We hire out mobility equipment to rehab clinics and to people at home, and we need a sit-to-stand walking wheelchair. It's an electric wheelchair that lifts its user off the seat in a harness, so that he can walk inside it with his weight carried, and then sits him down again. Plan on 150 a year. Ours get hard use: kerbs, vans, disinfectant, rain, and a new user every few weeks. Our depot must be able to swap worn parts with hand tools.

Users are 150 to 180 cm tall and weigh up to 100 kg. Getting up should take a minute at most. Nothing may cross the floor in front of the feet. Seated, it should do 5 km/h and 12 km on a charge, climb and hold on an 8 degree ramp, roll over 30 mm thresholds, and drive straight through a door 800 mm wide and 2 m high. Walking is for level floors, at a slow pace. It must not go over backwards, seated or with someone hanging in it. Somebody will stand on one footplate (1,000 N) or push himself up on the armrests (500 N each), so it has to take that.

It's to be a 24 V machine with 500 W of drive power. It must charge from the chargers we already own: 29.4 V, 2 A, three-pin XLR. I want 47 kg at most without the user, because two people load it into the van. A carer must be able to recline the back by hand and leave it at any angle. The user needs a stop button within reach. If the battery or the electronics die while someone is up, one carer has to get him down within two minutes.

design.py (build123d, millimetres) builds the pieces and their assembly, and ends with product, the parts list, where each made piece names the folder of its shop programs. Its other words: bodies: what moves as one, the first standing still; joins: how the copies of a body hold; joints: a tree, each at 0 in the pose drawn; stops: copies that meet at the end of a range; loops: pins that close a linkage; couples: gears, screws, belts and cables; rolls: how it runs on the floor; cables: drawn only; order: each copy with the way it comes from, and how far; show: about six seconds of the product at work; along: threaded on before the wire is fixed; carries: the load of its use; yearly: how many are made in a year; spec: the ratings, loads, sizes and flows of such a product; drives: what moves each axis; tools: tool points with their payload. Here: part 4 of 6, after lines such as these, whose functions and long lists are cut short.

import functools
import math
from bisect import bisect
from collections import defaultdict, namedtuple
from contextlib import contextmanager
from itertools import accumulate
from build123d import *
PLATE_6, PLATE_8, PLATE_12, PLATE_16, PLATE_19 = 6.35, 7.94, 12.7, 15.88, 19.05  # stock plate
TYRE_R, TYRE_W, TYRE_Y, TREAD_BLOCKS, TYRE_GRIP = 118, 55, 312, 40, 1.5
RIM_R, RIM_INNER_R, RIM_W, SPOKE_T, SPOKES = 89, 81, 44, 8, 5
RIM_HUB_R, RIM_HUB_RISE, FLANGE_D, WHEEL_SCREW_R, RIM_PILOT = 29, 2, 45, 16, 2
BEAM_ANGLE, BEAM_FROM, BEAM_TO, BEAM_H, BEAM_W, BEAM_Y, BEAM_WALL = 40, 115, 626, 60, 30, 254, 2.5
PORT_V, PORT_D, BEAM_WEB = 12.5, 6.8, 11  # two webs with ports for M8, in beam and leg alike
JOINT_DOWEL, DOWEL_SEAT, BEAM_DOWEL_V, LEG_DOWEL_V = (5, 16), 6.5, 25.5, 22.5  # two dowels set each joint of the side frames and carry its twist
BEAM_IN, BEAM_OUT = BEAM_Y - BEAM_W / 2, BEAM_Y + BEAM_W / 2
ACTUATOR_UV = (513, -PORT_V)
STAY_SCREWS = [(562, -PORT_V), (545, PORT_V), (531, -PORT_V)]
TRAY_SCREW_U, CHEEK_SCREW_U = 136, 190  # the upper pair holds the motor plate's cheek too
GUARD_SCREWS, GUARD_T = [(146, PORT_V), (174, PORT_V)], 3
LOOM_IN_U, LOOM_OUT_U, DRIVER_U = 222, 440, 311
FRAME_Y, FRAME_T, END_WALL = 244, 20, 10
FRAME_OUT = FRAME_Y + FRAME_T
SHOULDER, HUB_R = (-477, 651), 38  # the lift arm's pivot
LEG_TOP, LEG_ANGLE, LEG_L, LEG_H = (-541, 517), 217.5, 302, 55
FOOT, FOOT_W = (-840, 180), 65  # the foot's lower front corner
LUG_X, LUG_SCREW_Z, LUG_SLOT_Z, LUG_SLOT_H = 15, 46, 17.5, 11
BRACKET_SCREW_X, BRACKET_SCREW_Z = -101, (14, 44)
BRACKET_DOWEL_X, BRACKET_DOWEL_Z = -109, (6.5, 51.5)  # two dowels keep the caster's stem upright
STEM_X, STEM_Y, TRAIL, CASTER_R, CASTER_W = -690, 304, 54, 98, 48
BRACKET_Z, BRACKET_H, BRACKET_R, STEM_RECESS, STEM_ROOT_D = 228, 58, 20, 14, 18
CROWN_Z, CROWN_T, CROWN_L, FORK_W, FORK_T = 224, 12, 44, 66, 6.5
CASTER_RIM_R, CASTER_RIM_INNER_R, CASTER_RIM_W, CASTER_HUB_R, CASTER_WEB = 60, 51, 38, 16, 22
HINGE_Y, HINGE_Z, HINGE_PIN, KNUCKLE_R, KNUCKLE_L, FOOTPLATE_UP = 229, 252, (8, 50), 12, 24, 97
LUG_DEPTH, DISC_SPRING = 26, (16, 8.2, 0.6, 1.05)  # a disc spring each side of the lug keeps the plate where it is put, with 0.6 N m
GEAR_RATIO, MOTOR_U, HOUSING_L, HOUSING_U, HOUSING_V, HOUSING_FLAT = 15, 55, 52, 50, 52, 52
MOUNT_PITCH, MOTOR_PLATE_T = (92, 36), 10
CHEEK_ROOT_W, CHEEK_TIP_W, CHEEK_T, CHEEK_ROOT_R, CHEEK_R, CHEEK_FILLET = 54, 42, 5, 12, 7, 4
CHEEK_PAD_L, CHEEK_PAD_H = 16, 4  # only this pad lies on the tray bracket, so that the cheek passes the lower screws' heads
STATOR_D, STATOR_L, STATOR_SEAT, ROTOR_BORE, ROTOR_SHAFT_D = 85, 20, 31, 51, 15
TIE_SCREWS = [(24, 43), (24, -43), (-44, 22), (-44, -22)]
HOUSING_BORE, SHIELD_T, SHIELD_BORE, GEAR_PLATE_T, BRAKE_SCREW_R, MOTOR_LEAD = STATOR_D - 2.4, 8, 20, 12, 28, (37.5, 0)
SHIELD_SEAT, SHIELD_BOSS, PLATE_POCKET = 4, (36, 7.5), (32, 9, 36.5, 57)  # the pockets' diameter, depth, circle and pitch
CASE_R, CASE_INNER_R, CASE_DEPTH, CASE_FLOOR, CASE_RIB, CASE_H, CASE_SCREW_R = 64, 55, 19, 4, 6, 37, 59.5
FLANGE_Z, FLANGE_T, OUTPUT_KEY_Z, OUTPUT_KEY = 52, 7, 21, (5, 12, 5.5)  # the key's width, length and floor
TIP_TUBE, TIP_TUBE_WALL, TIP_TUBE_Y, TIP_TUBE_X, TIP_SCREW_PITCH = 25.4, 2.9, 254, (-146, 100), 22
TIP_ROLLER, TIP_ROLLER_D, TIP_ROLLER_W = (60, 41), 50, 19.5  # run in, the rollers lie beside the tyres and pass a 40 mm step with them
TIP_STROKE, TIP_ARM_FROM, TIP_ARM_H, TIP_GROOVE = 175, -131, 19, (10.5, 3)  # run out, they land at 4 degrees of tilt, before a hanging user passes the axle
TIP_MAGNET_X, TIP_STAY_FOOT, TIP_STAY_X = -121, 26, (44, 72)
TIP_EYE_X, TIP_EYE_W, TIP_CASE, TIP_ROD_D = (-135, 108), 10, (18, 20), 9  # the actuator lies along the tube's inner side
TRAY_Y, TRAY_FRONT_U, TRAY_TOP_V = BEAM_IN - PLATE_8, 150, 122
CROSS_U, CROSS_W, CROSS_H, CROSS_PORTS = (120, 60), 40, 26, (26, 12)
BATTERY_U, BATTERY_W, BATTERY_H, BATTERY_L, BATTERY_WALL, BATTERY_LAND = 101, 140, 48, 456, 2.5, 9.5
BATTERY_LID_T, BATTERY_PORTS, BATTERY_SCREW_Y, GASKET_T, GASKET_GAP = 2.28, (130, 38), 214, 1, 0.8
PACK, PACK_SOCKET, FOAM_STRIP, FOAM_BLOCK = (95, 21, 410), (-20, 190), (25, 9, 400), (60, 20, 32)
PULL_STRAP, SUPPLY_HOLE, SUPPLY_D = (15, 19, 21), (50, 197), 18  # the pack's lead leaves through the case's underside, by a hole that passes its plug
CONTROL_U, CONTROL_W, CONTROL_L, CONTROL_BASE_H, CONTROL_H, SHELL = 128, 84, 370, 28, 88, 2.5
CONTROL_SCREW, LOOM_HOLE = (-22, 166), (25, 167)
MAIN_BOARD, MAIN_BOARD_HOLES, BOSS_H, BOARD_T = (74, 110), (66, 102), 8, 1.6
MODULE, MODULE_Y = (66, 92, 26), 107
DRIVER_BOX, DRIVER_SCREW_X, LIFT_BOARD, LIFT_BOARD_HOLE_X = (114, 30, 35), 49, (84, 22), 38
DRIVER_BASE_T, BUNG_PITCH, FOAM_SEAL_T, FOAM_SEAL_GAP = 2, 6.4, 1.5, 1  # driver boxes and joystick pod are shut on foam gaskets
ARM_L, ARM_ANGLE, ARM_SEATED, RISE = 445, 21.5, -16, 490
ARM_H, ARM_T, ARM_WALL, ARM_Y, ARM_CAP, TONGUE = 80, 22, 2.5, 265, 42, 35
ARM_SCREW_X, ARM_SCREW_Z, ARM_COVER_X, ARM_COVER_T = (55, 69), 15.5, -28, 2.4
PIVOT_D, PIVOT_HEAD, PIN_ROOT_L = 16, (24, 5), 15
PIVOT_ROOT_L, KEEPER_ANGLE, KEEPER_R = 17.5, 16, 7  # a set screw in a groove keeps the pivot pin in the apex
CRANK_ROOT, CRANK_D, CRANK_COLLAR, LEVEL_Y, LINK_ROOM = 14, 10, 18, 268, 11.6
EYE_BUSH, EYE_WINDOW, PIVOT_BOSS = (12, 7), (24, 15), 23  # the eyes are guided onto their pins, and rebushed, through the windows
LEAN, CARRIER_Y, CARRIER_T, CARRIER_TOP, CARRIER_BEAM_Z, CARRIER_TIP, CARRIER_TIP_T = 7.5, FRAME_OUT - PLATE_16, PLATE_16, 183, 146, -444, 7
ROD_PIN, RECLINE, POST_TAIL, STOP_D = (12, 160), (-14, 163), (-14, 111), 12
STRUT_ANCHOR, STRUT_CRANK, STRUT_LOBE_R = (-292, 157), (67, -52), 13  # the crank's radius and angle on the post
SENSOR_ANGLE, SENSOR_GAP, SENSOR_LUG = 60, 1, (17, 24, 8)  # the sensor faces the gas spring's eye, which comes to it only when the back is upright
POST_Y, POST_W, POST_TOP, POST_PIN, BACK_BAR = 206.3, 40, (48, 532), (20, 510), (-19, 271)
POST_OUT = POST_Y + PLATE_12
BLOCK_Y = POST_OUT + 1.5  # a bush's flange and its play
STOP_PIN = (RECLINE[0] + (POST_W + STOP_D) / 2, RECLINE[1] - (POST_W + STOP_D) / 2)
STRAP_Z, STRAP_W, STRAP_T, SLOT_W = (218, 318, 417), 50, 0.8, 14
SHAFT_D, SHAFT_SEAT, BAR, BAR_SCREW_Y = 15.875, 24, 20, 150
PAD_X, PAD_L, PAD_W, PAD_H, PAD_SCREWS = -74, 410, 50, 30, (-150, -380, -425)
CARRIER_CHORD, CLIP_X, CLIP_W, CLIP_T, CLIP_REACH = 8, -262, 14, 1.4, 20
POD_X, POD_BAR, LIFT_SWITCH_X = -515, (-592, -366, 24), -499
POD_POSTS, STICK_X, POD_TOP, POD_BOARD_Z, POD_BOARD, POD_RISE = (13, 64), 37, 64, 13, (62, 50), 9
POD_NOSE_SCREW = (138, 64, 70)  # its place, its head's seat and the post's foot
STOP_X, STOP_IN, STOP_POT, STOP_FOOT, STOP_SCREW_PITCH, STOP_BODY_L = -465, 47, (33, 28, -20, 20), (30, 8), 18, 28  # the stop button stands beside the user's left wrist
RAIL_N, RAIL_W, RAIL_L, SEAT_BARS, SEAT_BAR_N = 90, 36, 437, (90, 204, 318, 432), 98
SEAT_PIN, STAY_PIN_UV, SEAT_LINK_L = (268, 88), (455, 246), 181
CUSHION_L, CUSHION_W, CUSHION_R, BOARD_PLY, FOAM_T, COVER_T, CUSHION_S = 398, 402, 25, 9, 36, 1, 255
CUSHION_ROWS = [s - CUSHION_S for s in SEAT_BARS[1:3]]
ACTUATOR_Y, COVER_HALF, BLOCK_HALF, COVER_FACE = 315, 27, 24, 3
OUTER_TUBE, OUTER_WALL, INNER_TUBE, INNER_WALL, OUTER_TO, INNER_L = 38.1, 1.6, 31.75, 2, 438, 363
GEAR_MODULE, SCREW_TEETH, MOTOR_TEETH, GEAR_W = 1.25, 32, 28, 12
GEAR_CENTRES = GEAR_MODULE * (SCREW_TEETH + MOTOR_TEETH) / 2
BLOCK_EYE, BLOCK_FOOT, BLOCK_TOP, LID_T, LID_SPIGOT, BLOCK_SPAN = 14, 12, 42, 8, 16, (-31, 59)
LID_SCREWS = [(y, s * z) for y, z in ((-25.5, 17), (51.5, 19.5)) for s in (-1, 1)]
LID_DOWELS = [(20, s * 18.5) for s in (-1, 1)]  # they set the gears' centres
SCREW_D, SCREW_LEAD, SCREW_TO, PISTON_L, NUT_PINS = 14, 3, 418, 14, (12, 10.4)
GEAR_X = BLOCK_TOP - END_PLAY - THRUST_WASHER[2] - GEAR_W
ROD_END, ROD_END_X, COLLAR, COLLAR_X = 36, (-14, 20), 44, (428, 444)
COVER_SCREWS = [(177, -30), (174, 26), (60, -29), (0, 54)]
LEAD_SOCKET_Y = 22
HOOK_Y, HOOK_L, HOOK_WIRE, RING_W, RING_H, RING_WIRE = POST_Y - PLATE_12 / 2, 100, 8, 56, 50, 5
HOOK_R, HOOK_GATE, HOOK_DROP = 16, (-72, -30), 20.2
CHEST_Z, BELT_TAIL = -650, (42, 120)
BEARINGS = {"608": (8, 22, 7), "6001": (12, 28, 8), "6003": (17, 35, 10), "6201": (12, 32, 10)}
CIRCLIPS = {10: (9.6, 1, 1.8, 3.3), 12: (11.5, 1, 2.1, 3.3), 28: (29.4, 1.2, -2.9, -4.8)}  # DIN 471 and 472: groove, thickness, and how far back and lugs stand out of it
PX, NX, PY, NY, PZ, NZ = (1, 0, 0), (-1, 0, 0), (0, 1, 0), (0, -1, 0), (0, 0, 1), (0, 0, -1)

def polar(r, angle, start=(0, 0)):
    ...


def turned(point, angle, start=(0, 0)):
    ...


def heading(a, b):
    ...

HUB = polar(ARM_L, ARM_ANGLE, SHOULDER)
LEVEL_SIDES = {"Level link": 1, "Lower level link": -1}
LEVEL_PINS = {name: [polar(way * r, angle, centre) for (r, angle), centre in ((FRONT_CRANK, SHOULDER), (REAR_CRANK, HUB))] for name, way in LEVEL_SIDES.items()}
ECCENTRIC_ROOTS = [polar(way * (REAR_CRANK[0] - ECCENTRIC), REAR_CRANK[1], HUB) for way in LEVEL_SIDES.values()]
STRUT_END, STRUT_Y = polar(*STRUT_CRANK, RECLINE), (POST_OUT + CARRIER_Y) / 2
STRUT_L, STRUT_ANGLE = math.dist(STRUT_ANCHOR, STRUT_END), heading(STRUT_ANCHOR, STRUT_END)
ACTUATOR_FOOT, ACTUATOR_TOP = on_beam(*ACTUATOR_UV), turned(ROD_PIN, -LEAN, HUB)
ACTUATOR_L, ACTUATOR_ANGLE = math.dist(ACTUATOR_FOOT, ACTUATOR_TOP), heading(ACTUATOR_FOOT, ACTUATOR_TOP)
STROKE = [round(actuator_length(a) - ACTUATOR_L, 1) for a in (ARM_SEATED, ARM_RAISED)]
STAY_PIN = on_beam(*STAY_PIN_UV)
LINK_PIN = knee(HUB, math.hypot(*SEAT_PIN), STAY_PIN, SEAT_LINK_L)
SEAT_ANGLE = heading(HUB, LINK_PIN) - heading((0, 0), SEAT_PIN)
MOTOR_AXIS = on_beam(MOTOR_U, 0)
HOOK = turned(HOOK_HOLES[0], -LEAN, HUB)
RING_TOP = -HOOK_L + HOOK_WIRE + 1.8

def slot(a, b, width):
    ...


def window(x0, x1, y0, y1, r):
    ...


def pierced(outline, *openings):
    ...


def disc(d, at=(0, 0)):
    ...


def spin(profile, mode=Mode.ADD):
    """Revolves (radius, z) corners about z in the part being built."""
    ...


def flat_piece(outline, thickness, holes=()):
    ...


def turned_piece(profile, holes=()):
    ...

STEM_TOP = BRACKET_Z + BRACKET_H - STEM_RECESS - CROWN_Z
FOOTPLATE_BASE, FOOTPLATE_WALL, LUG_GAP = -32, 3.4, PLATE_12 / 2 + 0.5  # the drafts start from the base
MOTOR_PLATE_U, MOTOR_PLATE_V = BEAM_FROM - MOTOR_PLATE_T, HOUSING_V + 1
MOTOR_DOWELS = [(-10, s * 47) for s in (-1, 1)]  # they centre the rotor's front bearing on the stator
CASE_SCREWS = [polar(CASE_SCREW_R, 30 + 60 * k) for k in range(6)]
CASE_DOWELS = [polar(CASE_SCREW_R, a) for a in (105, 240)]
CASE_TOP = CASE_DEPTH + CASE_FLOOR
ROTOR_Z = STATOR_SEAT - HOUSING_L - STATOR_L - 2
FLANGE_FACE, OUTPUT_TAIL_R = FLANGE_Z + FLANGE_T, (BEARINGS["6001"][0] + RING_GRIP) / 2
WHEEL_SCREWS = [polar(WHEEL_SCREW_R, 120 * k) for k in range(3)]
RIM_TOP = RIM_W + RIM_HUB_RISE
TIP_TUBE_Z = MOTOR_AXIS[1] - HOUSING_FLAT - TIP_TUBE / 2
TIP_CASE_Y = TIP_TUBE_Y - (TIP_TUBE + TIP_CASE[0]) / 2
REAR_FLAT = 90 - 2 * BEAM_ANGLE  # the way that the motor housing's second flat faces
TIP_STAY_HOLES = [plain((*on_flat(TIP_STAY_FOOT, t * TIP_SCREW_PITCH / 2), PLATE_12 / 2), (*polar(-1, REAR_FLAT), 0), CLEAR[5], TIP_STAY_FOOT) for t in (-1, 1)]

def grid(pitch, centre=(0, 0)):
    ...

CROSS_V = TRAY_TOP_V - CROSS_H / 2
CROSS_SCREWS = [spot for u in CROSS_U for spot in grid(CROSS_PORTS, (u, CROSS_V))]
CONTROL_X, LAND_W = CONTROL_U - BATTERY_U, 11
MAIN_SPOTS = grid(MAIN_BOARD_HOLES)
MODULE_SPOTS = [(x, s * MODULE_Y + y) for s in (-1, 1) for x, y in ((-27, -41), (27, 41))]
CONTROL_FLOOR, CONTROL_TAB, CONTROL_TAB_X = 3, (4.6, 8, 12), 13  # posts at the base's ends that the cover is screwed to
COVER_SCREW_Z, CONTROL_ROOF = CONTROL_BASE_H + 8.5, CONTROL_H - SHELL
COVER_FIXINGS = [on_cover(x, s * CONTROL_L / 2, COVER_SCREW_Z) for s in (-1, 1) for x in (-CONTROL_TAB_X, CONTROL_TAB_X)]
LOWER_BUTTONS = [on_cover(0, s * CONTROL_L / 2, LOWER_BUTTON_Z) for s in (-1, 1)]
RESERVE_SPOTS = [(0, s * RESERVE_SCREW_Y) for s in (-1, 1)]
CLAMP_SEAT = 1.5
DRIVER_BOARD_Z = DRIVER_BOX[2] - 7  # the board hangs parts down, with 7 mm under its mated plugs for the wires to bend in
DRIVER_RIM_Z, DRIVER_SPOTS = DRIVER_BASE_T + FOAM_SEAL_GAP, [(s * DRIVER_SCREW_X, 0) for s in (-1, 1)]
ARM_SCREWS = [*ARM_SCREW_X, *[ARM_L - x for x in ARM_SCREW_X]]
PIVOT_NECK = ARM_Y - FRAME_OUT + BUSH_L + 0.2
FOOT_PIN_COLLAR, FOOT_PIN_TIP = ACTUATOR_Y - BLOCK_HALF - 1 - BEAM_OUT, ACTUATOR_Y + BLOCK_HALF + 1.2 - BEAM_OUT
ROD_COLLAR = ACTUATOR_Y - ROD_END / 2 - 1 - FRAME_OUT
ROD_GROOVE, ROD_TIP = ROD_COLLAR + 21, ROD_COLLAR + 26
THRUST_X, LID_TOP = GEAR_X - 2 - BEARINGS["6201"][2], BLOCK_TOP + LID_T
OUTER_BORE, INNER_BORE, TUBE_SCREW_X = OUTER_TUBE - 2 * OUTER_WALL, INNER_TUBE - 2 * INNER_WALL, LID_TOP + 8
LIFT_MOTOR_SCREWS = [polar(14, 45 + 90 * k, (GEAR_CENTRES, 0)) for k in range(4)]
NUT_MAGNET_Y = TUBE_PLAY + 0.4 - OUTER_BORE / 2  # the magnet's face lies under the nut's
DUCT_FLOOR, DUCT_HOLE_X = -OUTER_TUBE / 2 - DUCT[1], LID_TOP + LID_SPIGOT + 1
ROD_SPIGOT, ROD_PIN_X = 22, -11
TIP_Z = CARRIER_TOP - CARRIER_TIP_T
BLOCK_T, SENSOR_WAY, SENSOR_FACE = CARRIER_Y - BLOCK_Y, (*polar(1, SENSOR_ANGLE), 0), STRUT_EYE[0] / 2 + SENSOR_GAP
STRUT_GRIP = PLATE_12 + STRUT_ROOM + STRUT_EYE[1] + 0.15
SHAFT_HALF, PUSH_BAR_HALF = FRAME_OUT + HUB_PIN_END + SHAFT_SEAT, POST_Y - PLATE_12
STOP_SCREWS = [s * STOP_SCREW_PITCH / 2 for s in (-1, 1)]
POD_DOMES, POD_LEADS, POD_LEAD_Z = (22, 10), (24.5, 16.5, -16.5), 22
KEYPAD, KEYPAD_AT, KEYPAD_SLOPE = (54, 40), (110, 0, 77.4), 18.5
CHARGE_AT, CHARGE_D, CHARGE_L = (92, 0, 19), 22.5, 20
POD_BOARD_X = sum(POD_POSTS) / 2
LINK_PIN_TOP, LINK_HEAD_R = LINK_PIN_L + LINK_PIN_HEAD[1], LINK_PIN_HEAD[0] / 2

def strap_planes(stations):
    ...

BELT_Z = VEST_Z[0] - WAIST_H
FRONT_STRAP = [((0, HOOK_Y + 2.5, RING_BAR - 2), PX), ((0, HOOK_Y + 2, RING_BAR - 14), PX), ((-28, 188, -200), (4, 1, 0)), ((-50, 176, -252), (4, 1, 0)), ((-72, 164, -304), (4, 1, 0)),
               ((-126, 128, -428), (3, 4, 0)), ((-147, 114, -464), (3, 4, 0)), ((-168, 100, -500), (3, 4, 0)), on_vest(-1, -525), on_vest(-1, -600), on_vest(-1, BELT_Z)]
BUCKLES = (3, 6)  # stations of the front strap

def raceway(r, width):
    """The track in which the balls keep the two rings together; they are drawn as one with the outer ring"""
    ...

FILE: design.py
def make_outer_ring(size):
    d, outer, width = BEARINGS[size]
    lip, rim = (d + 0.32 * (outer - d)) / 2 + 0.05, (outer - 0.32 * (outer - d)) / 2
    return turned_piece([(lip, 0.3), (rim, 0.3), (rim, 0), (outer / 2, 0), (outer / 2, width), (rim, width), (rim, width - 0.3), (lip, width - 0.3), *raceway(lip, width)[::-1]])


def make_key(width, length):
    return flat_piece(slot(((width - length) / 2, 0), ((length - width) / 2, 0), width), width)


def make_tee_nut():
    return turned_piece([(2.5, 1.2), (8.5, 1.2), (8.5, 0), (3.25, 0), (3.25, -6.8), (2.5, -6.8)])


def make_circlip(size):
    groove, thick, back, lug = CIRCLIPS[size]
    gap, wide = 0.4 * abs(lug), abs(lug)

    def ring(out):
        return pierced(*[disc(d) for d in sorted((groove, groove + 2 * out), reverse=True)])

    with BuildSketch() as flat:
        add(ring(lug))
        add(window(0, groove, -gap - wide, gap + wide, 0), mode=Mode.INTERSECT)
        add(ring(back))
        add(window(0, groove, -gap, gap, 0), mode=Mode.SUBTRACT)
        r, y = (groove + lug) / 2, gap + wide / 2
        add([disc(0.45 * wide, (math.sqrt(r * r - y * y), s * y)) for s in (-1, 1)], mode=Mode.SUBTRACT)  # for the pliers
    return flat_piece(flat.sketch, thick)


def make_ring_pin(grip):
    """Its locking balls aren't drawn."""
    with BuildPart() as pin:
        spin([(0, -grip - 8.5), (2.8, -grip - 8.5), (4, -grip - 7.3), (4, 0), (6, 0), (6, 2.5), (3.5, 2.5), (3.5, 11.5, 1), (0, 11.5)])
        with Locations((0, -11.6, 8)):
            Torus(11.6, 0.9)
    return pin.part


# ---------------------------------------------------------------- laying out

class Frame:
    """Axes in the side view, turned by angle about an origin; z is the distance from the middle plane, on one side."""

    def __init__(self, side, origin=(0, 0), angle=0, flip=1, z=0):
        cos, sin = polar(1, angle)
        self.origin, self.right_handed = Vector(origin[0], side * z, origin[1]), side * flip < 0
        self.axes = Vector(cos, 0, sin), Vector(-sin, 0, cos) * flip, Vector(0, side, 0)

    def way(self, v):
        return self.axes[0] * v[0] + self.axes[1] * v[1] + self.axes[2] * v[2]

    def point(self, x=0, y=0, z=0):
        return self.origin + self.way((x, y, z))

    def at(self, x=0, y=0, z=0, up=PZ, along=None):
        return Plane(self.point(x, y, z), self.way(along or (PX if up[2] else PZ)), self.way(up)).location

    def plate(self, z=0, thickness=0):
        """For a piece that serves both sides, turned over on one of them."""
        return self.at(z=z) if self.right_handed else self.at(z=z + thickness, up=NZ)


def beam_frame(side, z=0):
    return Frame(side, (0, TYRE_R), 180 - BEAM_ANGLE, -1, z)


def facing(at, up):
    return Plane(at, z_dir=up).location


def listed(v):
    return [round(c, 4) + 0 for c in Vector(v)]


SIDES = {-1: "Left", 1: "Right"}
SCREW_KINDS = {"Cap screw": "ISO4762", "Button screw": "ISO7380", "Countersunk screw": "ISO10642", "Set screw": "ISO4026", "Tapping screw": "TAPPING"}
places, bodies, joins, benches = defaultdict(list), defaultdict(list, frame=[]), [], [[]]


def standard_of(name):
    kind, _, size = name.rpartition(" ")
    return f"{SCREW_KINDS[kind]} {size}"


def lay(body, name, at):
    places[name].append(at)
    bodies[body].append(f"{name}-{len(places[name])}")
    return bodies[body][-1]


def step(copies, way, travel, then=None):
    moves = {"path": [listed(Vector(way) * travel), listed(then)]} if then else {"from": listed(way), "travel": travel}
    benches[-1].append({"put": copies, **moves})


def fit(body, name, at, way=None, travel=60, then=None, **joined):
    """Lays a piece, or several in one step, coming from way (its own z, if none is given), and joins it: press=copy, glue=copy."""
    spots = at if isinstance(at, list) else [at]
    copies = [lay(body, name, spot) for spot in spots]
    step(copies, Plane(spots[0]).z_dir if way is None else way, travel, then)
    joins.extend([copy, other, kind] for copy in copies for kind, other in joined.items())
    return copies[0]


# Glue on a screw is medium thread locker, which also seals it. The other machine screws come with a locking patch, which their names leave out
def screws(body, name, spots, then=None, travel=None, **joined):
    return fit(body, name, spots, travel=travel or float(name.split("x")[-1]) + 1, then=then, **joined)


def cap(body, at, screw, into):
    fit(body, "Pivot cap", at)
    screws(body, screw, at * Pos(0, 0, PIVOT_HEAD[1]), glue=into)


def end_screw(body, at, into):
    fit(body, "Washer 6x18", at, travel=10)
    screws(body, "Button screw M6x12", at * Pos(0, 0, 1.6), glue=into)


def unit(way, travel, *pieces):
    """The parts (body, name, place) of one bought unit go in together."""
    copies = [lay(*piece) for piece in pieces]
    step(copies, way, travel)
    return copies


def bearing(size, at, way, housing, shaft, seat=None):
    """housing and shaft are the bodies of its rings; the outer one is pressed into seat, if one is given."""
    outer, inner = unit(way, 40, (housing, f"Bearing {size} outer ring", at), (shaft, f"Bearing {size} inner ring", at))
    if seat:
        joins.append([outer, seat, "press"])
    return inner


@contextmanager
def group(name, way, travel, then=None):
    benches.append([])
    yield
    steps = benches.pop()
    benches[-1].append({"group": name, "steps": steps})
    step(["@" + name], way, travel, then)


def named(side, name):
    return f"{name}-{1 if side < 0 else 2}"


def lay_tray():
    b = beam_frame(1)
    fit("frame", "Cross tube", [b.at(u, CROSS_V) for u in CROSS_U], PZ)
    for side in SIDES:
        b = beam_frame(side)
        fit("frame", "Tray bracket", b.plate(TRAY_Y, PLATE_8), b.way(PZ))
        screws("frame", "Button screw M5x20", [b.at(u, v, BEAM_IN) for u, v in CROSS_SCREWS])


def lay_side_frame(side, hand):
    f, b, leg = Frame(side), beam_frame(side), Frame(side, LEG_TOP, LEG_ANGLE, z=FRAME_Y + FRAME_T / 2)
    out = f.way(PZ)
    fit("frame", f"{hand} beam", b.at(z=BEAM_Y))
    screws("frame", "Button screw M6x20", [b.at(TRAY_SCREW_U, v, TRAY_Y, NZ) for v in (-PORT_V, PORT_V)])
    with group(f"{hand} motor plate", b.way(NX), 15, then=out * -80):
        plate = fit("frame", "Motor plate", Frame(side, MOTOR_AXIS, 180 - BEAM_ANGLE, -side, BEAM_OUT).at(HOUSING_U, 0, -HOUSING_L / 2, PX, PY))
        fit("frame", "Joint dowel", [b.at(BEAM_FROM - DOWEL_SEAT, v, BEAM_Y, PX) for v in (-BEAM_DOWEL_V, BEAM_DOWEL_V)], travel=100, press=plate)
    screws("frame", "Countersunk screw M8x25", [b.at(MOTOR_PLATE_U, v, BEAM_Y, NX) for v in (-PORT_V, PORT_V)])  # 24 N m
    screws("frame", "Button screw M6x30", [b.at(CHEEK_SCREW_U, v, TRAY_Y - CHEEK_PAD_H - CHEEK_T, NZ) for v in (-PORT_V, PORT_V)])  # 10 N m
    with group(f"{hand} front frame", b.way(PX), 60):
        apex = fit("frame", f"{hand} apex", f.at(*SHOULDER, FRAME_Y))
        fit("frame", "Crank pin", [f.at(*front, FRAME_OUT) for front, _ in LEVEL_PINS.values()], press=apex)
        fit("frame", "Pivot pin", f.at(*SHOULDER, FRAME_OUT), press=apex)
        screws("frame", "Set screw M6x30", f.at(*polar(KEEPER_R + 30, KEEPER_ANGLE, SHOULDER), FRAME_OUT - PIVOT_ROOT_L / 2, (*polar(1, KEEPER_ANGLE), 0)), glue=apex)
        fit("frame", "Joint dowel", [b.at(BEAM_TO + DOWEL_SEAT, v, BEAM_Y, NX) for v in (-BEAM_DOWEL_V, BEAM_DOWEL_V)], travel=20, press=apex)
        fit("frame", "Joint dowel", [leg.at(-DOWEL_SEAT, v, 0, PX) for v in (-LEG_DOWEL_V, LEG_DOWEL_V)], travel=20, press=apex)
        fit("frame", "Front leg", leg.at(), leg.way(PX))
        screws("frame", "Button screw M8x25", [leg.at(-END_WALL, v, 0, NX) for v in (-PORT_V, PORT_V)], then=out * 40)  # 24 N m, as all screws of these joints
        with group(f"{hand} foot", leg.way(PX), 60):
            foot = fit("frame", f"{hand} foot", f.at(*FOOT, FRAME_Y))
            fit("frame", "Joint dowel", [leg.at(LEG_L + DOWEL_SEAT, v, 0, NX) for v in (-LEG_DOWEL_V, LEG_DOWEL_V)], travel=20, press=foot)
            fit("frame", "Joint dowel", [f.at(STEM_X + BRACKET_DOWEL_X, BRACKET_Z + z, FRAME_OUT - DOWEL_SEAT) for z in BRACKET_DOWEL_Z], travel=20, press=foot)
        screws("frame", "Button screw M8x25", [leg.at(LEG_L + END_WALL, v, 0, PX) for v in (-PORT_V, PORT_V)], then=out * 40)
    screws("frame", "Button screw M8x25", [b.at(BEAM_TO + END_WALL, v, BEAM_Y, PX) for v in (-PORT_V, PORT_V)], then=out * 40)
    fit("frame", "Seat stay", b.plate(TRAY_Y, PLATE_8), -out)
    screws("frame", "Button screw M6x20", [b.at(u, v, TRAY_Y, NZ) for u, v in STAY_SCREWS])
    pivot = fit("frame", "Actuator pin", b.at(*ACTUATOR_UV, BEAM_OUT))
    screws("frame", "Button screw M8x20", b.at(*ACTUATOR_UV, TRAY_Y, NZ), glue=pivot)

def lay_drive(side, hand):
    d, m = (Frame(side, origin, 180 - BEAM_ANGLE, -side, BEAM_OUT) for origin in ((0, TYRE_R), MOTOR_AXIS))
    f, b, out, wheel, rotor = Frame(side), beam_frame(side), d.way(PZ), f"{hand} wheel".lower(), f"{hand} rotor".lower()
    stator_z, shield_z, seat = ROTOR_Z + 2, -HOUSING_L - SHIELD_T, BEARINGS["6001"][2]
    with group(f"{hand} drive", out, 150):
        plate = fit("frame", "Gear plate", d.at())
        fit("frame", "Dowel 4x16", [d.at(x, y, 2) for x, y in CASE_DOWELS], press=plate)
        fit("frame", "Dowel 4x16", [m.at(x, y, -6) for x, y in MOTOR_DOWELS], -out, press=plate)
        fit("frame", "Wave washer", m.at(z=seat), -out, 20)
        with group(f"{hand} rotor", -out, 60):
            pinion = fit(rotor, "Pinion shaft", m.at())
            hub = fit(rotor, "Rotor hub", m.at(z=ROTOR_Z), -out, 80, press=pinion)
            fit(rotor, "Rotor", m.at(z=ROTOR_Z), -out, 80, glue=hub)
            _, front = unit(out, 40, *[(body, f"Bearing 6001 {ring} ring", m.at()) for body, ring in (("frame", "outer"), (rotor, "inner"))])
        with group(f"{hand} stator", -out, 110):
            housing = fit("frame", "Motor housing", m.at())
            stator, *_ = unit(-out, 50, ("frame", "Stator", m.at(z=stator_z)), ("frame", "Windings", m.at(z=stator_z + STATOR_L)), ("frame", "Windings", m.at(z=stator_z, up=NZ)))
        with group(f"{hand} end shield", -out, 60):
            shield = fit("frame", "End shield", m.at(z=-HOUSING_L))
            rear = bearing("6001", m.at(z=SHIELD_SEAT - HOUSING_L - seat), out, "frame", rotor, shield)
            fit("frame", "Circlip 28", m.at(z=SHIELD_SEAT - HOUSING_L), travel=20)
            fit("frame", "Motor grommet", m.at(*MOTOR_LEAD, shield_z), -out, 20, glue=shield)
        screws("frame", "Cap screw M5x70", [m.at(x, y, shield_z, NZ) for x, y in TIE_SCREWS])
        fit(rotor, "Circlip 12", m.at(0, 0, SHIELD_SEAT - HOUSING_L - seat, NZ), travel=45)
        brake = m.at(0, 0, shield_z, NZ, (*polar(1, 120 * side), 0))
        unit(-out, 50, ("frame", "Brake", brake), ("frame", "Brake grip", brake), (rotor, "Brake disc", m.at(0, 0, shield_z, NZ)))
        screws("frame", "Cap screw M4x30", [brake * Pos(*polar(BRAKE_SCREW_R, a), 22) for a in (60, 180, 300)])
        with group(f"{hand} gearcase", out, 50):
            case = fit("frame", "Gearcase", d.at(z=GEAR_PLATE_T))
            main = bearing("6003", d.at(z=GEAR_PLATE_T + CASE_DEPTH), -out, "frame", wheel, case)
            fit("frame", "Shaft seal", d.at(z=GEAR_PLATE_T + CASE_H, up=NZ), out, press=case)
            shaft = fit(wheel, "Output shaft", d.at())
            fit(wheel, "Key 5x5x12", d.at(OUTPUT_KEY[2], 0, OUTPUT_KEY_Z, PX), travel=8, then=out * -40)
            fit(wheel, "Gear wheel", d.at(), -out, press=shaft)
            tail = bearing("6001", d.at(z=GEAR_PLATE_T - seat), -out, "frame", wheel)  # pressed on by its inner ring, with the shaft's flange on the anvil
        screws("frame", "Cap screw M4x30", [d.at(x, y, GEAR_PLATE_T + CASE_TOP) for x, y in CASE_SCREWS])
    joins.extend([[stator, housing, "glue"], [front, pinion, "press"], [rear, pinion, "press"], [tail, shaft, "press"], [main, shaft, "press"]])
    for z in (-1, 1):
        screws("frame", "Cap screw M6x20", [d.at(BEAM_FROM, v * MOUNT_PITCH[0] / 2, (z * MOUNT_PITCH[1] - HOUSING_L) / 2, PX) for v in (-1, 1)], then=out * z * 80)
    rim_z = FLANGE_FACE - RIM_W + SPOKE_T - RIM_PILOT
    with group(f"{hand} wheel", out, 80):
        rim = fit(wheel, "Wheel rim", d.at(z=rim_z))
        fit(wheel, "Drive tyre", d.at(z=rim_z + RIM_W / 2), press=rim)  # stretched over the bead and bonded
    screws(wheel, "Countersunk screw M6x16", [d.at(x, y, rim_z + RIM_TOP) for x, y in WHEEL_SCREWS], glue=shaft)
    fit("frame", f"{hand} mudguard", f.at(0, TYRE_R, BEAM_OUT), PZ, 80)
    screws("frame", "Button screw M5x16", [b.at(u, v, BEAM_OUT + GUARD_T) for u, v in GUARD_SCREWS])


def lay_anti_tip(side, hand):
    f, slide = Frame(side), f"{hand} anti-tip".lower()
    tube_face, arm_face, inward = TIP_TUBE_Y - TIP_TUBE / 2, TIP_TUBE_Y - PLATE_19 / 2, f.way(NZ)
    with group(f"{hand} anti-tip tube", NZ, 40):
        tube = fit("frame", f"{hand} anti-tip tube", f.at(0, TIP_TUBE_Z, TIP_TUBE_Y))
        fit("frame", "Tube plug", f.at(TIP_TUBE_X[0], TIP_TUBE_Z, TIP_TUBE_Y, NX), travel=20, press=tube)
        fit("frame", "Reed switch", f.at(TIP_MAGNET_X + TIP_STROKE, TIP_TUBE_Z - TIP_TUBE / 2, TIP_TUBE_Y, NY, PX), travel=20, glue=tube)
    screws("frame", "Button screw M5x12", [f.at(MOTOR_AXIS[0] + t * TIP_SCREW_PITCH / 2, TIP_TUBE_Z + TIP_TUBE / 2 - TIP_TUBE_WALL, TIP_TUBE_Y, NY) for t in (-1, 1)], travel=40)
    fit("frame", "Anti-tip stay", f.plate(TIP_TUBE_Y - PLATE_12 / 2, PLATE_12), PX, 80)
    screws("frame", "Cap screw M5x35", [f.at(*h.at[:2], TIP_TUBE_Y, (*polar(1, REAR_FLAT), 0)) for h in TIP_STAY_HOLES], glue=named(side, "Motor housing"))
    with group(f"{hand} anti-tip arm", PX, TIP_TUBE_X[1] - TIP_ARM_FROM + 10):
        arm = fit(slide, "Anti-tip arm", f.plate(arm_face, PLATE_19))
        fit(slide, "Magnet", f.at(TIP_MAGNET_X, TIP_TUBE_Z - TIP_ARM_H / 2 + 0.3, TIP_TUBE_Y, PY), NZ, 10, glue=arm)
        fit(f"{hand} roller".lower(), "Anti-tip roller", f.at(*TIP_ROLLER, arm_face - 0.3, NZ))
        fit(slide, "Shoulder screw 10x20", f.at(*TIP_ROLLER, arm_face, NZ), glue=arm)
    case = Frame(side, (0, TIP_TUBE_Z), z=TIP_CASE_Y).plate()
    unit(inward, 30, ("frame", "Tip actuator", case), (slide, "Tip actuator rod", case))
    bolt = screws("frame", "Cap screw M4x50", f.at(TIP_EYE_X[0], TIP_TUBE_Z, tube_face - TIP_CASE[0], NZ))
    fit("frame", "Nut M4", f.at(TIP_EYE_X[0], TIP_TUBE_Z, tube_face + TIP_TUBE), travel=10, glue=bolt)
    fit(slide, "Tip spacer", f.at(TIP_EYE_X[1], TIP_TUBE_Z, arm_face, NZ), PX, 30)
    screws(slide, "Cap screw M4x30", f.at(TIP_EYE_X[1], TIP_TUBE_Z, TIP_CASE_Y - TIP_EYE_W / 2, NZ), glue=arm)


def lay_caster(side, hand):
    f, axle = Frame(side), Frame(side, (STEM_X - TRAIL, CASTER_R), z=STEM_Y)
    out, swivel, wheel, w = f.way(PZ), f"{hand} caster".lower(), f"{hand} caster wheel".lower(), CASTER_RIM_W / 2

    def on_stem(z, up=PY, along=PX):
        return f.at(STEM_X, z, STEM_Y, up, along)

    bracket = fit("frame", f"{hand} caster bracket", on_stem(BRACKET_Z), out)
    screws("frame", "Countersunk screw M8x35", [f.at(STEM_X + BRACKET_SCREW_X, BRACKET_Z + z, FRAME_Y, NZ) for z in BRACKET_SCREW_Z])
    fit("frame", "Reflector", on_stem(BRACKET_Z + BRACKET_H / 2, (0, side, 0)), out, glue=bracket)
    top = CROWN_Z + STEM_TOP
    rings = [bearing("6001", on_stem(z), way, "frame", swivel, bracket) for z, way in ((BRACKET_Z, NZ), (top - BEARINGS["6001"][2], PZ))]
    with group(f"{hand} caster", NZ, 70):
        fork = fit(swivel, "Caster fork", on_stem(0, along=NX))
        stem = fit(swivel, "Caster stem", on_stem(CROWN_Z), press=fork)
        cap(swivel, on_stem(CROWN_Z - CROWN_T, NY), "Countersunk screw M6x16", stem)
        with group(f"{hand} caster wheel", NZ, 130):
            rim = fit(wheel, "Caster rim", axle.at())
            fit(wheel, "Caster tyre", axle.at(), press=rim)  # stretched over the bead and bonded
            bearing("608", axle.at(z=-w), -out, wheel, swivel, rim)
            fit(swivel, "Distance sleeve", axle.at(z=BEARINGS["608"][2] - w))
            bearing("608", axle.at(z=w - BEARINGS["608"][2]), out, wheel, swivel, rim)
        fit(swivel, "Axle spacer", [axle.at(z=w), axle.at(z=-w, up=NZ)], NZ, 110)
        pin = fit(swivel, "Caster axle", axle.at(z=0.1 - FORK_W / 2), travel=80)
        for s in (-1, 1):
            screws(swivel, "Button screw M5x10", axle.at(0, 0, s * FORK_W / 2, (0, 0, s)), glue=pin)
    joins.extend([ring, stem, "press"] for ring in rings)
    end_screw(swivel, on_stem(top), stem)
    fit("frame", "Stem cap", on_stem(BRACKET_Z + BRACKET_H), press=bracket)


def lay_footplate(side, hand):
    f, x = Frame(side), FOOT[0] + LUG_X
    lug = fit("frame", "Footplate lug", f.at(x - side * PLATE_12 / 2, HINGE_Z, HINGE_Y, (side, 0, 0)), f.way(NZ))
    screws("frame", "Cap screw M6x45", f.at(x, FOOT[1] + LUG_SCREW_Z, FRAME_Y - LUG_DEPTH, NZ))
    screws("frame", "Set screw M6x30", f.at(x - 2, FOOT[1] + LUG_SLOT_Z - LUG_SLOT_H / 2 - 30, FRAME_Y + FRAME_T / 2, NY))
    fit(f"{hand} footplate".lower(), f"{hand} footplate", f.at(x, HINGE_Z, HINGE_Y, PY, PX), f.way(NZ), 40)
    fit("frame", "Disc spring", [f.at(x + s * PLATE_12 / 2, HINGE_Z, HINGE_Y, (s, 0, 0)) for s in (-1, 1)], PZ, 25)
    fit("frame", "Hardened dowel", f.at(x + LUG_GAP + KNUCKLE_L - 0.5 - HINGE_PIN[1], HINGE_Z, HINGE_Y, PX), PX, 100, press=lug)


BATTERY_AT = beam_frame(1).at(BATTERY_U, TRAY_TOP_V + BATTERY_H / 2)
CONTROL_AT = beam_frame(1).at(CONTROL_U, TRAY_TOP_V + BATTERY_H, 0, PY, PX)
PACK_X, PACK_Y, BOARD_Z = (PACK[0] - BATTERY_W) / 2 + BATTERY_WALL, BATTERY_LAND - BATTERY_H / 2, CONTROL_FLOOR + BOSS_H


def outside_cover(at, way):
    """On an end of the controller's cover, with x up its wall."""
    return CONTROL_AT * Plane(at, Vector(way).cross(Vector(PZ)).cross(Vector(way)), -Vector(way)).location


def lay_electronics():
    b = beam_frame(1)
    with group("battery", b.way(PY), 60):
        case = fit("frame", "Battery case", BATTERY_AT)
        with group("battery pack", b.way(PZ), BATTERY_L):  # it is charged in place; to renew it, the right mudguard and lid are unscrewed and it is drawn out by its strap
            pack = fit("frame", "Battery pack", BATTERY_AT * Pos(PACK_X, PACK_Y))
            fit("frame", "Foam strip", BATTERY_AT * Pos(CONTROL_X + CONTROL_SCREW[0] + (FOAM_STRIP[0] - LAND_W) / 2, PACK_Y + PACK[1], -FOAM_STRIP[2] / 2), b.way(PY), glue=pack)
            fit("frame", "Pull strap", BATTERY_AT * Pos(PACK_X + FOAM_BLOCK[0] / 2 + 1, PACK_Y + 1, PACK[2] / 2), b.way(PZ), glue=pack)
        fit("frame", "Supply grommet", BATTERY_AT * Plane((SUPPLY_HOLE[0], -BATTERY_H / 2, SUPPLY_HOLE[1]), PX, NY).location, travel=15, press=case)
        for side in SIDES:
            end = beam_frame(side, BATTERY_L / 2)
            fit("frame", "Foam block", BATTERY_AT * Pos(PACK_X, PACK_Y + 0.5, side * (PACK[2] + FOAM_BLOCK[2]) / 2 - FOAM_BLOCK[2] / 2), end.way(PZ), glue=pack)
            fit("frame", "Battery gasket", end.at(BATTERY_U, TRAY_TOP_V + BATTERY_H / 2, GASKET_GAP - GASKET_T))
            fit("frame", "Battery lid", end.at(BATTERY_U, TRAY_TOP_V + BATTERY_H / 2, GASKET_GAP))
            screws("frame", "Button screw M3x10", [end.at(u, v, GASKET_GAP + BATTERY_LID_T) for u, v in grid(BATTERY_PORTS, (BATTERY_U, TRAY_TOP_V + BATTERY_H / 2))])
    for s in SIDES:
        screws("frame", "Button screw M5x35", [b.at(u, TRAY_TOP_V - CROSS_H, s * BATTERY_SCREW_Y, NY) for u in CROSS_U], then=b.way(NZ) * s * 100, glue=case)
    base = fit("frame", "Controller base", CONTROL_AT)
    screws("frame", "Button screw M5x10", [CONTROL_AT * Pos(CONTROL_SCREW[0], s * CONTROL_SCREW[1], CONTROL_FLOOR) for s in SIDES], glue=case)
    fit("frame", "Cable sleeve 20x51", [CONTROL_AT * Pos(LOOM_HOLE[0], s * LOOM_HOLE[1], CONTROL_FLOOR) for s in SIDES], glue=case)
    fit("frame", "Main board", CONTROL_AT * Pos(0, 0, BOARD_Z))
    screws("frame", "Tapping screw 2.9x9.5", [CONTROL_AT * Pos(x, y, BOARD_Z + BOARD_T) for x, y in MAIN_SPOTS])
    fit("frame", "Motor driver", [CONTROL_AT * Pos(0, -s * MODULE_Y, BOARD_Z) for s in SIDES])
    screws("frame", "Tapping screw 2.9x9.5", [CONTROL_AT * Pos(x, y, BOARD_Z + 2) for x, y in MODULE_SPOTS])
    fit("frame", "Controller gasket", CONTROL_AT * Pos(0, 0, CONTROL_BASE_H), glue=base)
    with group("controller cover", b.way(PY), 90):
        fit("frame", "Controller cover", CONTROL_AT)
        fit("frame", "Reserve pack", CONTROL_AT * Plane((0, 0, CONTROL_ROOF), PX, NZ).location, travel=80)
        screws("frame", "Tapping screw 2.9x9.5", [CONTROL_AT * facing((x, y, CONTROL_ROOF - BOSS_H - 2.5), NZ) for x, y in RESERVE_SPOTS])
        for spot in LOWER_BUTTONS:
            fit("frame", "Lowering button", outside_cover(*spot), travel=35)
            fit("frame", "Panel nut M16", outside_cover(*spot) * facing((0, 0, -SHELL), NZ), travel=30)
    for spot in COVER_FIXINGS:
        fit("frame", "Cover clamp", outside_cover(*spot), travel=10)
        screws("frame", "Tapping screw 2.2x9.5", outside_cover(*spot) * Pos(0, 0, CLAMP_SEAT))
    for side, hand in SIDES.items():
        box = beam_frame(side).at(DRIVER_U, BEAM_H / 2, BEAM_Y, PY, PX)
        board = box * Location((0, 0, DRIVER_BOARD_Z), (180, 0, 0))
        beam, b_side = f"{hand} beam-1", beam_frame(side)
        floor = fit("frame", "Driver base", box, travel=20)
        bush = fit("frame", "Cable sleeve 16x25", box * Pos(0, 0, DRIVER_BASE_T), glue=floor)
        fit("frame", "Lead bung", box * Pos(0, 0, DRIVER_BASE_T - 7), travel=20, press=bush)
        fit("frame", "Driver gasket", box * Pos(0, 0, DRIVER_BASE_T), travel=20, glue=floor)
        fit("frame", "Cable sleeve 16x23", b_side.at(LOOM_OUT_U, -BEAM_H / 2, BEAM_Y, NY), travel=30, glue=beam)
        fit("frame", "Cable sleeve 20x3", b_side.at(LOOM_IN_U, 0, BEAM_IN, NZ), travel=30, glue=beam)
        with group(f"{hand} lift driver", b.way(PY), 40):
            fit("frame", "Driver box", box)
            fit("frame", "Lift board", board)
            screws("frame", "Tapping screw 2.2x6.5", [board * Pos(s * LIFT_BOARD_HOLE_X, 0, BOARD_T) for s in (-1, 1)])
        screws("frame", "Tapping screw 3.5x25", [box * Pos(x, y, 16) for x, y in DRIVER_SPOTS])


def lay_cushion(body, at, rows, way):
    with group(f"{body} cushion", way, 120):
        board = fit(body, "Cushion board", at)
        fit(body, "Tee nut", [at * Pos(x, s * BAR_SCREW_Y, BOARD_PLY) for x in rows for s in SIDES], press=board)  # their prongs aren't drawn
        foam = fit(body, "Cushion foam", at * Pos(0, 0, BOARD_PLY), glue=board)
        fit(body, "Cushion cover", at * Pos(0, 0, BOARD_PLY), glue=board)
    screws(body, "Button screw M5x30", [at * facing((x, s * BAR_SCREW_Y, -BAR), NZ) for x in rows for s in SIDES])


def lay_seat():
    middle = Frame(1, HUB, SEAT_ANGLE)
    fit("seat", "Crossbar", [middle.at(s, SEAT_BAR_N) for s in SEAT_BARS])
    for side in SIDES:
        f = Frame(side, HUB, SEAT_ANGLE)
        rail = fit("seat", "Seat rail", f.plate(POST_Y, PLATE_12), f.way(PZ))
        screws("seat", "Button screw M6x30", [f.at(s, SEAT_BAR_N, POST_OUT) for s in SEAT_BARS])
        fit("seat", "Bush 16x12", f.at(z=POST_OUT), press=rail)
    lay_cushion("seat", middle.at(CUSHION_S, SEAT_BAR_N - BAR / 2, 0, NY, PX), CUSHION_ROWS, middle.way(NY))


def strut_frame(side):
    return Frame(side, turned(STRUT_ANCHOR, -LEAN, HUB), STRUT_ANGLE - LEAN, z=STRUT_Y)


def lay_back():
    middle = Frame(1, HUB, -LEAN)
    fit("back", "Crossbar", middle.at(*BACK_BAR, along=PY))
    for side, hand in SIDES.items():
        f = Frame(side, HUB, -LEAN)
        post = fit("back", "Back post", f.plate(POST_Y, PLATE_12), f.way(PZ))
        screws("back", "Button screw M6x30", f.at(*BACK_BAR, POST_OUT))
        fit("back", "Bush 16x12", f.at(*RECLINE, POST_OUT), press=post)
        ring = fit("back", "Ring nut", f.at(*POST_TAIL, POST_Y, NZ), travel=20)
        screws("back", "Button screw M6x20", f.at(*POST_TAIL, POST_OUT), glue=ring)
        fit("back", "Strut pin", f.at(*STRUT_END, POST_Y, NZ), travel=45)
        fit("back", "Strut spacer", f.at(*STRUT_END, POST_OUT), travel=30)
        unit(f.way(PZ), 30, (f"{hand} strut".lower(), "Gas spring", strut_frame(side).plate()), (f"{hand} strut rod".lower(), "Gas spring rod", strut_frame(side).plate()))
        fit("back", "Circlip 10", f.at(*STRUT_END, POST_Y + STRUT_GRIP), travel=10)
    fit("back", "Overhead arm", [Frame(side, HUB, -LEAN).plate(PUSH_BAR_HALF, PLATE_12) for side in SIDES], middle.way(PY))
    with group("push bar", middle.way(PX), 60):
        bar = fit("back", "Push bar", middle.at(*POST_TOP))
        fit("back", "Release lever", middle.at(*POST_TOP), PY, PUSH_BAR_HALF + 20, clamp=bar)
        fit("back", "Recline label", middle.at(*POST_TOP, 20), middle.way(PX), 30, glue=bar)
    for side, hand in SIDES.items():
        f = Frame(side, HUB, -LEAN)
        screws("back", "Button screw M8x40", f.at(*POST_TOP, POST_OUT))
        fit(f"{hand} top pin".lower(), "Ring pin 8x26", f.at(*POST_PIN, POST_OUT, along=(-side, 0, 0)))
    benches[-1].append({"put": [lay("back", "Back strap", middle.at(0, z - STRAP_W / 2, 0, PY, PX)) for z in STRAP_Z], "in_place": "threaded"})
    lay_cushion("back", middle.at(BACK_BAR[0] - BAR / 2, BACK_BAR[1] - CUSHION_ROWS[0], 0, NX, PY), CUSHION_ROWS[:1], middle.way(NX))


def lay_carriage():
    with group("carriage", PZ, 700):
        lay_seat()
        fit("carriage", "Hub shaft", Frame(1, HUB).at(), travel=2 * SHAFT_HALF + 10)
        for side, hand in SIDES.items():
            f = Frame(side, HUB, -LEAN)
            with group(f"{hand} carrier", f.way(PZ), 60):
                carrier = fit("carriage", f"{hand} carrier", f.at(z=CARRIER_Y))
                for root in ECCENTRIC_ROOTS:  # their screws are tightened once the arm is on and the pins are set
                    e = Frame(side, root, heading(HUB, root))
                    cap("carriage", e.at(z=CARRIER_Y, up=NZ), "Countersunk screw M6x16", fit("carriage", "Eccentric pin", e.at(z=FRAME_OUT)))
                fit("carriage", "Hub pin", f.at(z=FRAME_OUT), f.way(NZ), press=carrier)
                pivot = fit("carriage", "Rod pin", f.at(*ROD_PIN, FRAME_OUT))
                block = fit("carriage", f"{hand} recline block", f.at(z=BLOCK_Y), f.way(NZ))
                if side < 0:
                    clip = Plane(f.point(CLIP_X + CLIP_W / 2, CARRIER_TOP - CARRIER_CHORD, CARRIER_Y), f.way(PZ), f.way(NX)).location
                    fit("carriage", "Cable clip", clip, f.way(NY), CARRIER_CHORD + 2, f.way(PZ) * 50, glue=carrier)
                    sensor = f.at(*STRUT_END, STRUT_Y, SENSOR_WAY, (*polar(1, SENSOR_ANGLE + 90), 0))
                    fit("carriage", "Back sensor", sensor * Pos(0, 0, SENSOR_FACE), travel=25)
                    fit("carriage", "Panel nut M8", sensor * Pos(0, 0, SENSOR_LUG[1]), travel=25)
                    fit("carriage", "Panel nut M8", sensor * facing((0, 0, SENSOR_LUG[0]), NZ), travel=10)
                screws("carriage", "Cap screw M8x25", f.at(*ROD_PIN, BLOCK_Y + 9, NZ), glue=pivot)
                fit("carriage", "Dowel 12x40", f.at(*STOP_PIN, CARRIER_Y - 41), f.way(NZ), press=block)
        with group("back", Frame(1, HUB, -LEAN).way(NX), 150):
            lay_back()
        for side, hand in SIDES.items():
            f = Frame(side, HUB, -LEAN)
            pivot = fit("carriage", "Recline pin", f.at(*RECLINE, BLOCK_Y), f.way(NZ))
            screws("carriage", "Button screw M8x20", f.at(*RECLINE, FRAME_OUT), glue=pivot)
            fit("carriage", "Strut spacer", f.at(*STRUT_ANCHOR, CARRIER_Y, NZ), f.way(NY), 30)
            fit("carriage", "Strut pin", f.at(*STRUT_ANCHOR, CARRIER_Y + PLATE_12), travel=45)
            fit("carriage", "Circlip 10", f.at(*STRUT_ANCHOR, CARRIER_Y + PLATE_12 - STRUT_GRIP, NZ), travel=10)


def lay_arm(side, hand):
    f, a, arm = Frame(side), Frame(side, SHOULDER, ARM_ANGLE, z=ARM_Y), f"{hand} arm".lower()
    ends = [(a.at(), a.way(NX)), (a.at(ARM_L, along=NX), a.way(PX))]
    with group(f"{hand} arm", f.way(PZ), 40):
        tube = fit(arm, "Arm tube", ends[side > 0][0])
        for at, way in ends[::-1]:
            if at is ends[0][0]:
                for name, pins in LEVEL_PINS.items():
                    body = f"{hand} {name}".lower()
                    with group(body, a.way(NY) * LEVEL_SIDES[name], 2.8, a.way(NX) * ARM_L):
                        link = fit(body, name, Frame(side, pins[0], heading(*pins)).plate(LEVEL_Y, PLATE_8))
                        fit(body, "Eye bush", [f.at(*eye, LEVEL_Y + (PLATE_8 - EYE_BUSH[1]) / 2) for eye in pins], travel=15, press=link)
            end = fit(arm, "Arm end", at, way, 100, glue=tube)
            fit(arm, "Bush 16x17", at * facing((0, 0, 0), NZ), press=end)
        screws(arm, "Button screw M4x12", [a.at(x, -ARM_H / 2, ARM_SCREW_Z, NY) for x in ARM_SCREWS])
    cap("frame", f.at(*SHOULDER, FRAME_OUT + PIVOT_NECK), "Countersunk screw M6x16", named(side, "Pivot pin"))
    cap("carriage", f.at(*HUB, FRAME_OUT + PIVOT_NECK), "Countersunk screw M6x55", "Hub shaft-1")
    fit(arm, "Arm cover", [at for at, _ in ends], travel=15)
    screws(arm, "Button screw M4x10", [at * Pos(ARM_COVER_X, 0, ARM_T + ARM_COVER_T) for at, _ in ends])


def lay_seat_link(side, hand):
    f, k, body = Frame(side), Frame(side, STAY_PIN, heading(STAY_PIN, LINK_PIN)), f"{hand} seat link".lower()
    with group(f"{hand} seat link", f.way(PZ), 60):
        link = fit(body, "Seat link", k.plate(BEAM_IN + 1, PLATE_8))
        fit(body, "Bush 16x9", [k.at(x, 0, BEAM_IN + 1, NZ) for x in (0, SEAT_LINK_L)], press=link)
    fit("seat", "Link spacer", f.at(*LINK_PIN, POST_OUT), PX)
    for body, at, screw, into in (("frame", STAY_PIN, "Button screw M8x20", "Seat stay"), ("seat", LINK_PIN, "Button screw M8x45", "Seat rail")):
        fit(body, "Link pin", f.at(*at, BEAM_IN), travel=15)
        screws(body, screw, f.at(*at, BEAM_IN + LINK_PIN_TOP), glue=named(side, into))


NUT_X = ACTUATOR_L + ROD_END_X[0] - INNER_L

def lay_actuator(side, hand):
    t = Frame(side, ACTUATOR_FOOT, ACTUATOR_ANGLE, z=ACTUATOR_Y)
    case, rod, screw, motor = (f"{hand} {name}".lower() for name in ("actuator", "rod", "screw", "lift motor"))
    at, up, out, key = t.plate(), t.way(PX), t.way(PZ), (0, *polar(1, 180 / MOTOR_TEETH))
    with group(f"{hand} actuator", out, 80):
        block = fit(case, "Gear block", at)
        for s in (-1, 1):
            fit(case, "Bush 16x12", t.at(0, 0, s * BLOCK_HALF, (0, 0, s)), press=block)
        fit(case, "Dowel 4x16", [t.at(LID_TOP - 16.5, y, z, PX) for y, z in LID_DOWELS], press=block)
        with group(f"{hand} lead screw", up, 60):
            lead = fit(screw, "Lead screw", t.at(up=PX, along=PY))
            brake, hub = unit(up, SCREW_TO, (case, "Load brake", t.at(BLOCK_TOP, up=PX)), (screw, "Load brake hub", t.at(BLOCK_TOP + 0.5, up=PX)))  # pressed on by its hub, with the screw's shoulder on the anvil
            lid = fit(case, "Gear lid", at, up, SCREW_TO)  # pressed on with the brake's housing on the anvil
            _, shaft = unit(up, 40, (case, "Lift motor", t.at(LID_TOP, GEAR_CENTRES, 0, PX, PY)), (motor, "Lift motor shaft", t.at(0, GEAR_CENTRES, 0, PX, key)))
            screws(case, "Countersunk screw M3x12", [t.at(BLOCK_TOP, y, z, NX) for y, z in LIFT_MOTOR_SCREWS])
            fit(screw, "Thrust washer", t.at(GEAR_X + GEAR_W, up=PX), -up)
            fit(screw, "Key 4x4x10", t.at(GEAR_X + GEAR_W / 2, 3.5, 0, PY, PX), travel=8, then=up * -40)
            fit(screw, "Screw gear", t.at(GEAR_X, up=PX, along=PY), -up)
            ring = bearing("6201", t.at(THRUST_X, up=PX), -up, case, screw)
            end_screw(screw, t.at(THRUST_X, up=NX), lead)
            fit(motor, "Key 2x2x10", t.at(GEAR_X + GEAR_W / 2, GEAR_CENTRES + 2.8 * key[1], 2.8 * key[2], key, PX))
            fit(motor, "Motor gear", t.at(GEAR_X, GEAR_CENTRES, 0, PX, key), -up, glue=shaft)
        screws(case, "Cap screw M4x16", [t.at(LID_TOP, y, z, PX) for y, z in LID_SCREWS])
        with group(f"{hand} lead nut", up, 200):
            nut, safety = unit(up, 40, (rod, "Lead nut", at * Pos(NUT_X)), (rod, "Safety nut", at * Pos(NUT_X)))
            fit(rod, "Magnet", t.at(NUT_X - PISTON_L / 2, NUT_MAGNET_Y, 0, PY), t.way(NY), 10, press=nut)
        end_screw(screw, t.at(SCREW_TO, up=PX), lead)  # stops the nut if the limit switch fails
        inner = fit(rod, "Inner tube", at * Pos(NUT_X), up, 200)
        fit(rod, "Spring pin", [t.at(NUT_X + NUT_PINS[0], s * NUT_PINS[1], -16) for s in (-1, 1)], press=inner)
        with group(f"{hand} outer tube", up, ACTUATOR_L):
            outer = fit(case, "Outer tube", at)
            fit(case, "Limit strip", at * Pos(NUT_X + STROKE[0] - 15, DUCT_FLOOR), up, OUTER_TO, glue=outer)
            fit(case, "Tube collar", at, up, glue=outer)
        for s in (-1, 1):
            screws(case, "Button screw M4x10", t.at(TUBE_SCREW_X, 0, s * OUTER_TUBE / 2, (0, 0, s)))
        end = fit(rod, "Rod end", t.at(ACTUATOR_L), up)
        fit(rod, "Spring pin", t.at(ACTUATOR_L + ROD_END_X[0] + ROD_PIN_X, -16, 0, PY), press=end)
        fit(rod, "Bush 16x17", t.at(ACTUATOR_L, 0, -ROD_END / 2, NZ), press=end)
        inlet, _ = unit(-up, 30, (case, "Lead socket", t.at(BLOCK_FOOT, LEAD_SOCKET_Y, 0, NX)), (case, "Lead plug", t.at(BLOCK_FOOT - 8, LEAD_SOCKET_Y, 0, NX)))
        fit(case, f"{hand} outer cover", t.at())
        fit(case, f"{hand} inner cover", t.at(up=NZ))
        screws(case, "Tapping screw 2.9x16", [t.at(x, y, -4, NZ) for x, y in COVER_SCREWS])
    joins.extend([[ring, lead, "press"], [hub, lead, "press"], [brake, lid, "press"], [safety, nut, "press"], [inlet, block, "glue"]])
    fit(rod, "Set screw M4x12", t.at(ACTUATOR_L + 18.3, 0, ROD_GROOVE - ROD_COLLAR - 1 - ROD_END / 2, PX), travel=13, glue=end)  # thread locker holds it clear of the groove's floor
    cap("frame", t.at(z=BEAM_OUT + FOOT_PIN_TIP - ACTUATOR_Y), "Countersunk screw M6x16", named(side, "Actuator pin"))


ARMREST_Y = CARRIER_Y + CARRIER_T / 2
POD_AT = Frame(-1, HUB, -LEAN).at(POD_X, TIP_Z + POD_RISE, ARMREST_Y, PY, NX)


def lay_armrest(side, hand):
    f = Frame(side, HUB, -LEAN, z=ARMREST_Y)
    with group(f"{hand} armrest", f.way(PY), 40):
        plate = fit("carriage", "Pad plate", f.at(PAD_X, CARRIER_TOP, 0, PY, NX))
        fit("carriage", "Armrest pad", f.at(PAD_X, CARRIER_TOP, 0, PY, NX), glue=plate)
    screws("carriage", "Button screw M5x45", f.at(PAD_SCREWS[0], CARRIER_BEAM_Z, 0, NY))
    if side > 0:
        screws("carriage", "Button screw M5x12", [f.at(x, TIP_Z, 0, NY) for x in PAD_SCREWS[1:]])
        return
    under = TIP_Z - PLATE_6
    fit("carriage", "Joystick bar", f.at(0, under, 0, PY, PX), f.way(NY), 30)
    screws("carriage", "Button screw M5x20", [f.at(x, under, 0, NY) for x in PAD_SCREWS[1:]])
    fit("carriage", "Lift switch", f.at(LIFT_SWITCH_X, TIP_Z, 0, PY, PX))
    screws("carriage", "Button screw M5x12", f.at(LIFT_SWITCH_X, under, 0, NY))
    pot = f.at(STOP_X, under, 0, PY, PX)
    with group("stop button", f.way(NZ), 70):
        housing, top = fit("carriage", "Stop housing", pot), pot * Pos(0, STOP_IN, STOP_POT[3])
        unit(f.way(PY), 40, ("carriage", "Stop button", top), ("carriage", "Stop button head", top))
        fit("carriage", "Panel nut M16", top * Pos(0, 0, -SHELL - 4), f.way(NY), 45)
        fit("carriage", "Stem cap", pot * facing((0, STOP_IN, STOP_POT[2]), NZ), travel=15, press=housing)
    screws("carriage", "Button screw M5x16", [f.at(STOP_X + x, under - STOP_FOOT[1], 0, NY) for x in STOP_SCREWS])
    bottom = fit("carriage", "Pod bottom", POD_AT)
    fit("carriage", "Charging socket", POD_AT * facing(CHARGE_AT, PX), glue=bottom)
    fit("carriage", "Cord grommet", [POD_AT * facing((13, -y, POD_LEAD_Z), NX) for y in POD_LEADS[:2]], travel=20, glue=bottom)
    fit("carriage", "Thin cord grommet", POD_AT * facing((13, -POD_LEADS[2], POD_LEAD_Z), NX), travel=20, glue=bottom)
    fit("carriage", "Pod gasket", POD_AT, travel=20, glue=bottom)
    fit("carriage", "Joystick board", POD_AT * Pos(POD_BOARD_X, 0, POD_BOARD_Z))
    with group("pod top", f.way(PY), 80):
        top, stick = fit("carriage", "Pod top", POD_AT), POD_AT * Pos(STICK_X, 0, POD_TOP)
        unit(f.way(PY), 50, ("carriage", "Joystick", stick), ("carriage", "Joystick lever", stick))
        fit("carriage", "Panel nut M28", stick * Pos(0, 0, -11), f.way(NY))
        fit("carriage", "Keypad", POD_AT * Location(KEYPAD_AT, (0, -KEYPAD_SLOPE, 0)), glue=top)
    screws("carriage", "Tapping screw 3.5x38", [f.at(POD_X - x, under, 0, NY) for x in POD_POSTS])
    screws("carriage", "Tapping screw 2.9x16", POD_AT * facing((POD_NOSE_SCREW[0], 0, POD_NOSE_SCREW[1]), NZ), travel=25)


def lay_harness():
    at, worn, hooks = Pos(HOOK[0], 0, HOOK[1]), [], [Plane((HOOK[0], side * HOOK_Y, HOOK[1]), PY, PX).location for side in SIDES]
    for hook in hooks:
        turn = {"at": listed((hook * Pos(0, -HOOK_DROP)).position), "axis": list(PX), "angle": 95}
        benches[-1].append({"put": [lay("back", "Snap hook", hook)], "turn": turn, "path": [[0, -24, 0], [0, 0, -60]]})
    for side, hand in SIDES.items():
        ring = lay("back", "D-ring", Frame(side, (HOOK[0], HOOK[1] + RING_TOP), z=HOOK_Y).plate())
        stations = strap_planes([((x, side * y, z), (a, side * b, c)) for (x, y, z), (a, b, c) in FRONT_STRAP])
        hanger, buckles = lay("back", f"{hand} hanger", at), [lay("back", "Buckle", at * stations[k].location) for k in BUCKLES]
        worn += [ring, hanger, lay("back", f"{hand} leg strap", at), *buckles]
        joins.extend([buckle, hanger, "sew"] for buckle in buckles)
        joins.extend([[named(side, "Snap hook"), named(side, "Overhead arm"), "linked"], [ring, named(side, "Snap hook"), "linked"]])
    worn += [lay("back", "Vest", at), lay("back", "Waist belt", at * Pos(0, 0, BELT_Z)), lay("back", "Chest strap", at * Pos(0, 0, CHEST_Z))]
    benches[-1].append({"put": worn, "path": [[0, 0, 26], [0, 24, 0], [-900, 0, 0]]})
    fit("back", "Hook gate", hooks, PY, 30)


lay_tray()
for fitting in (lay_side_frame, lay_drive, lay_anti_tip, lay_caster, lay_footplate):
    for side, hand in SIDES.items():
        fitting(side, hand)
lay_electronics()
lay_carriage()
for fitting in (lay_arm, lay_seat_link, lay_actuator, lay_armrest):
    for side, hand in SIDES.items():
        fitting(side, hand)
lay_harness()
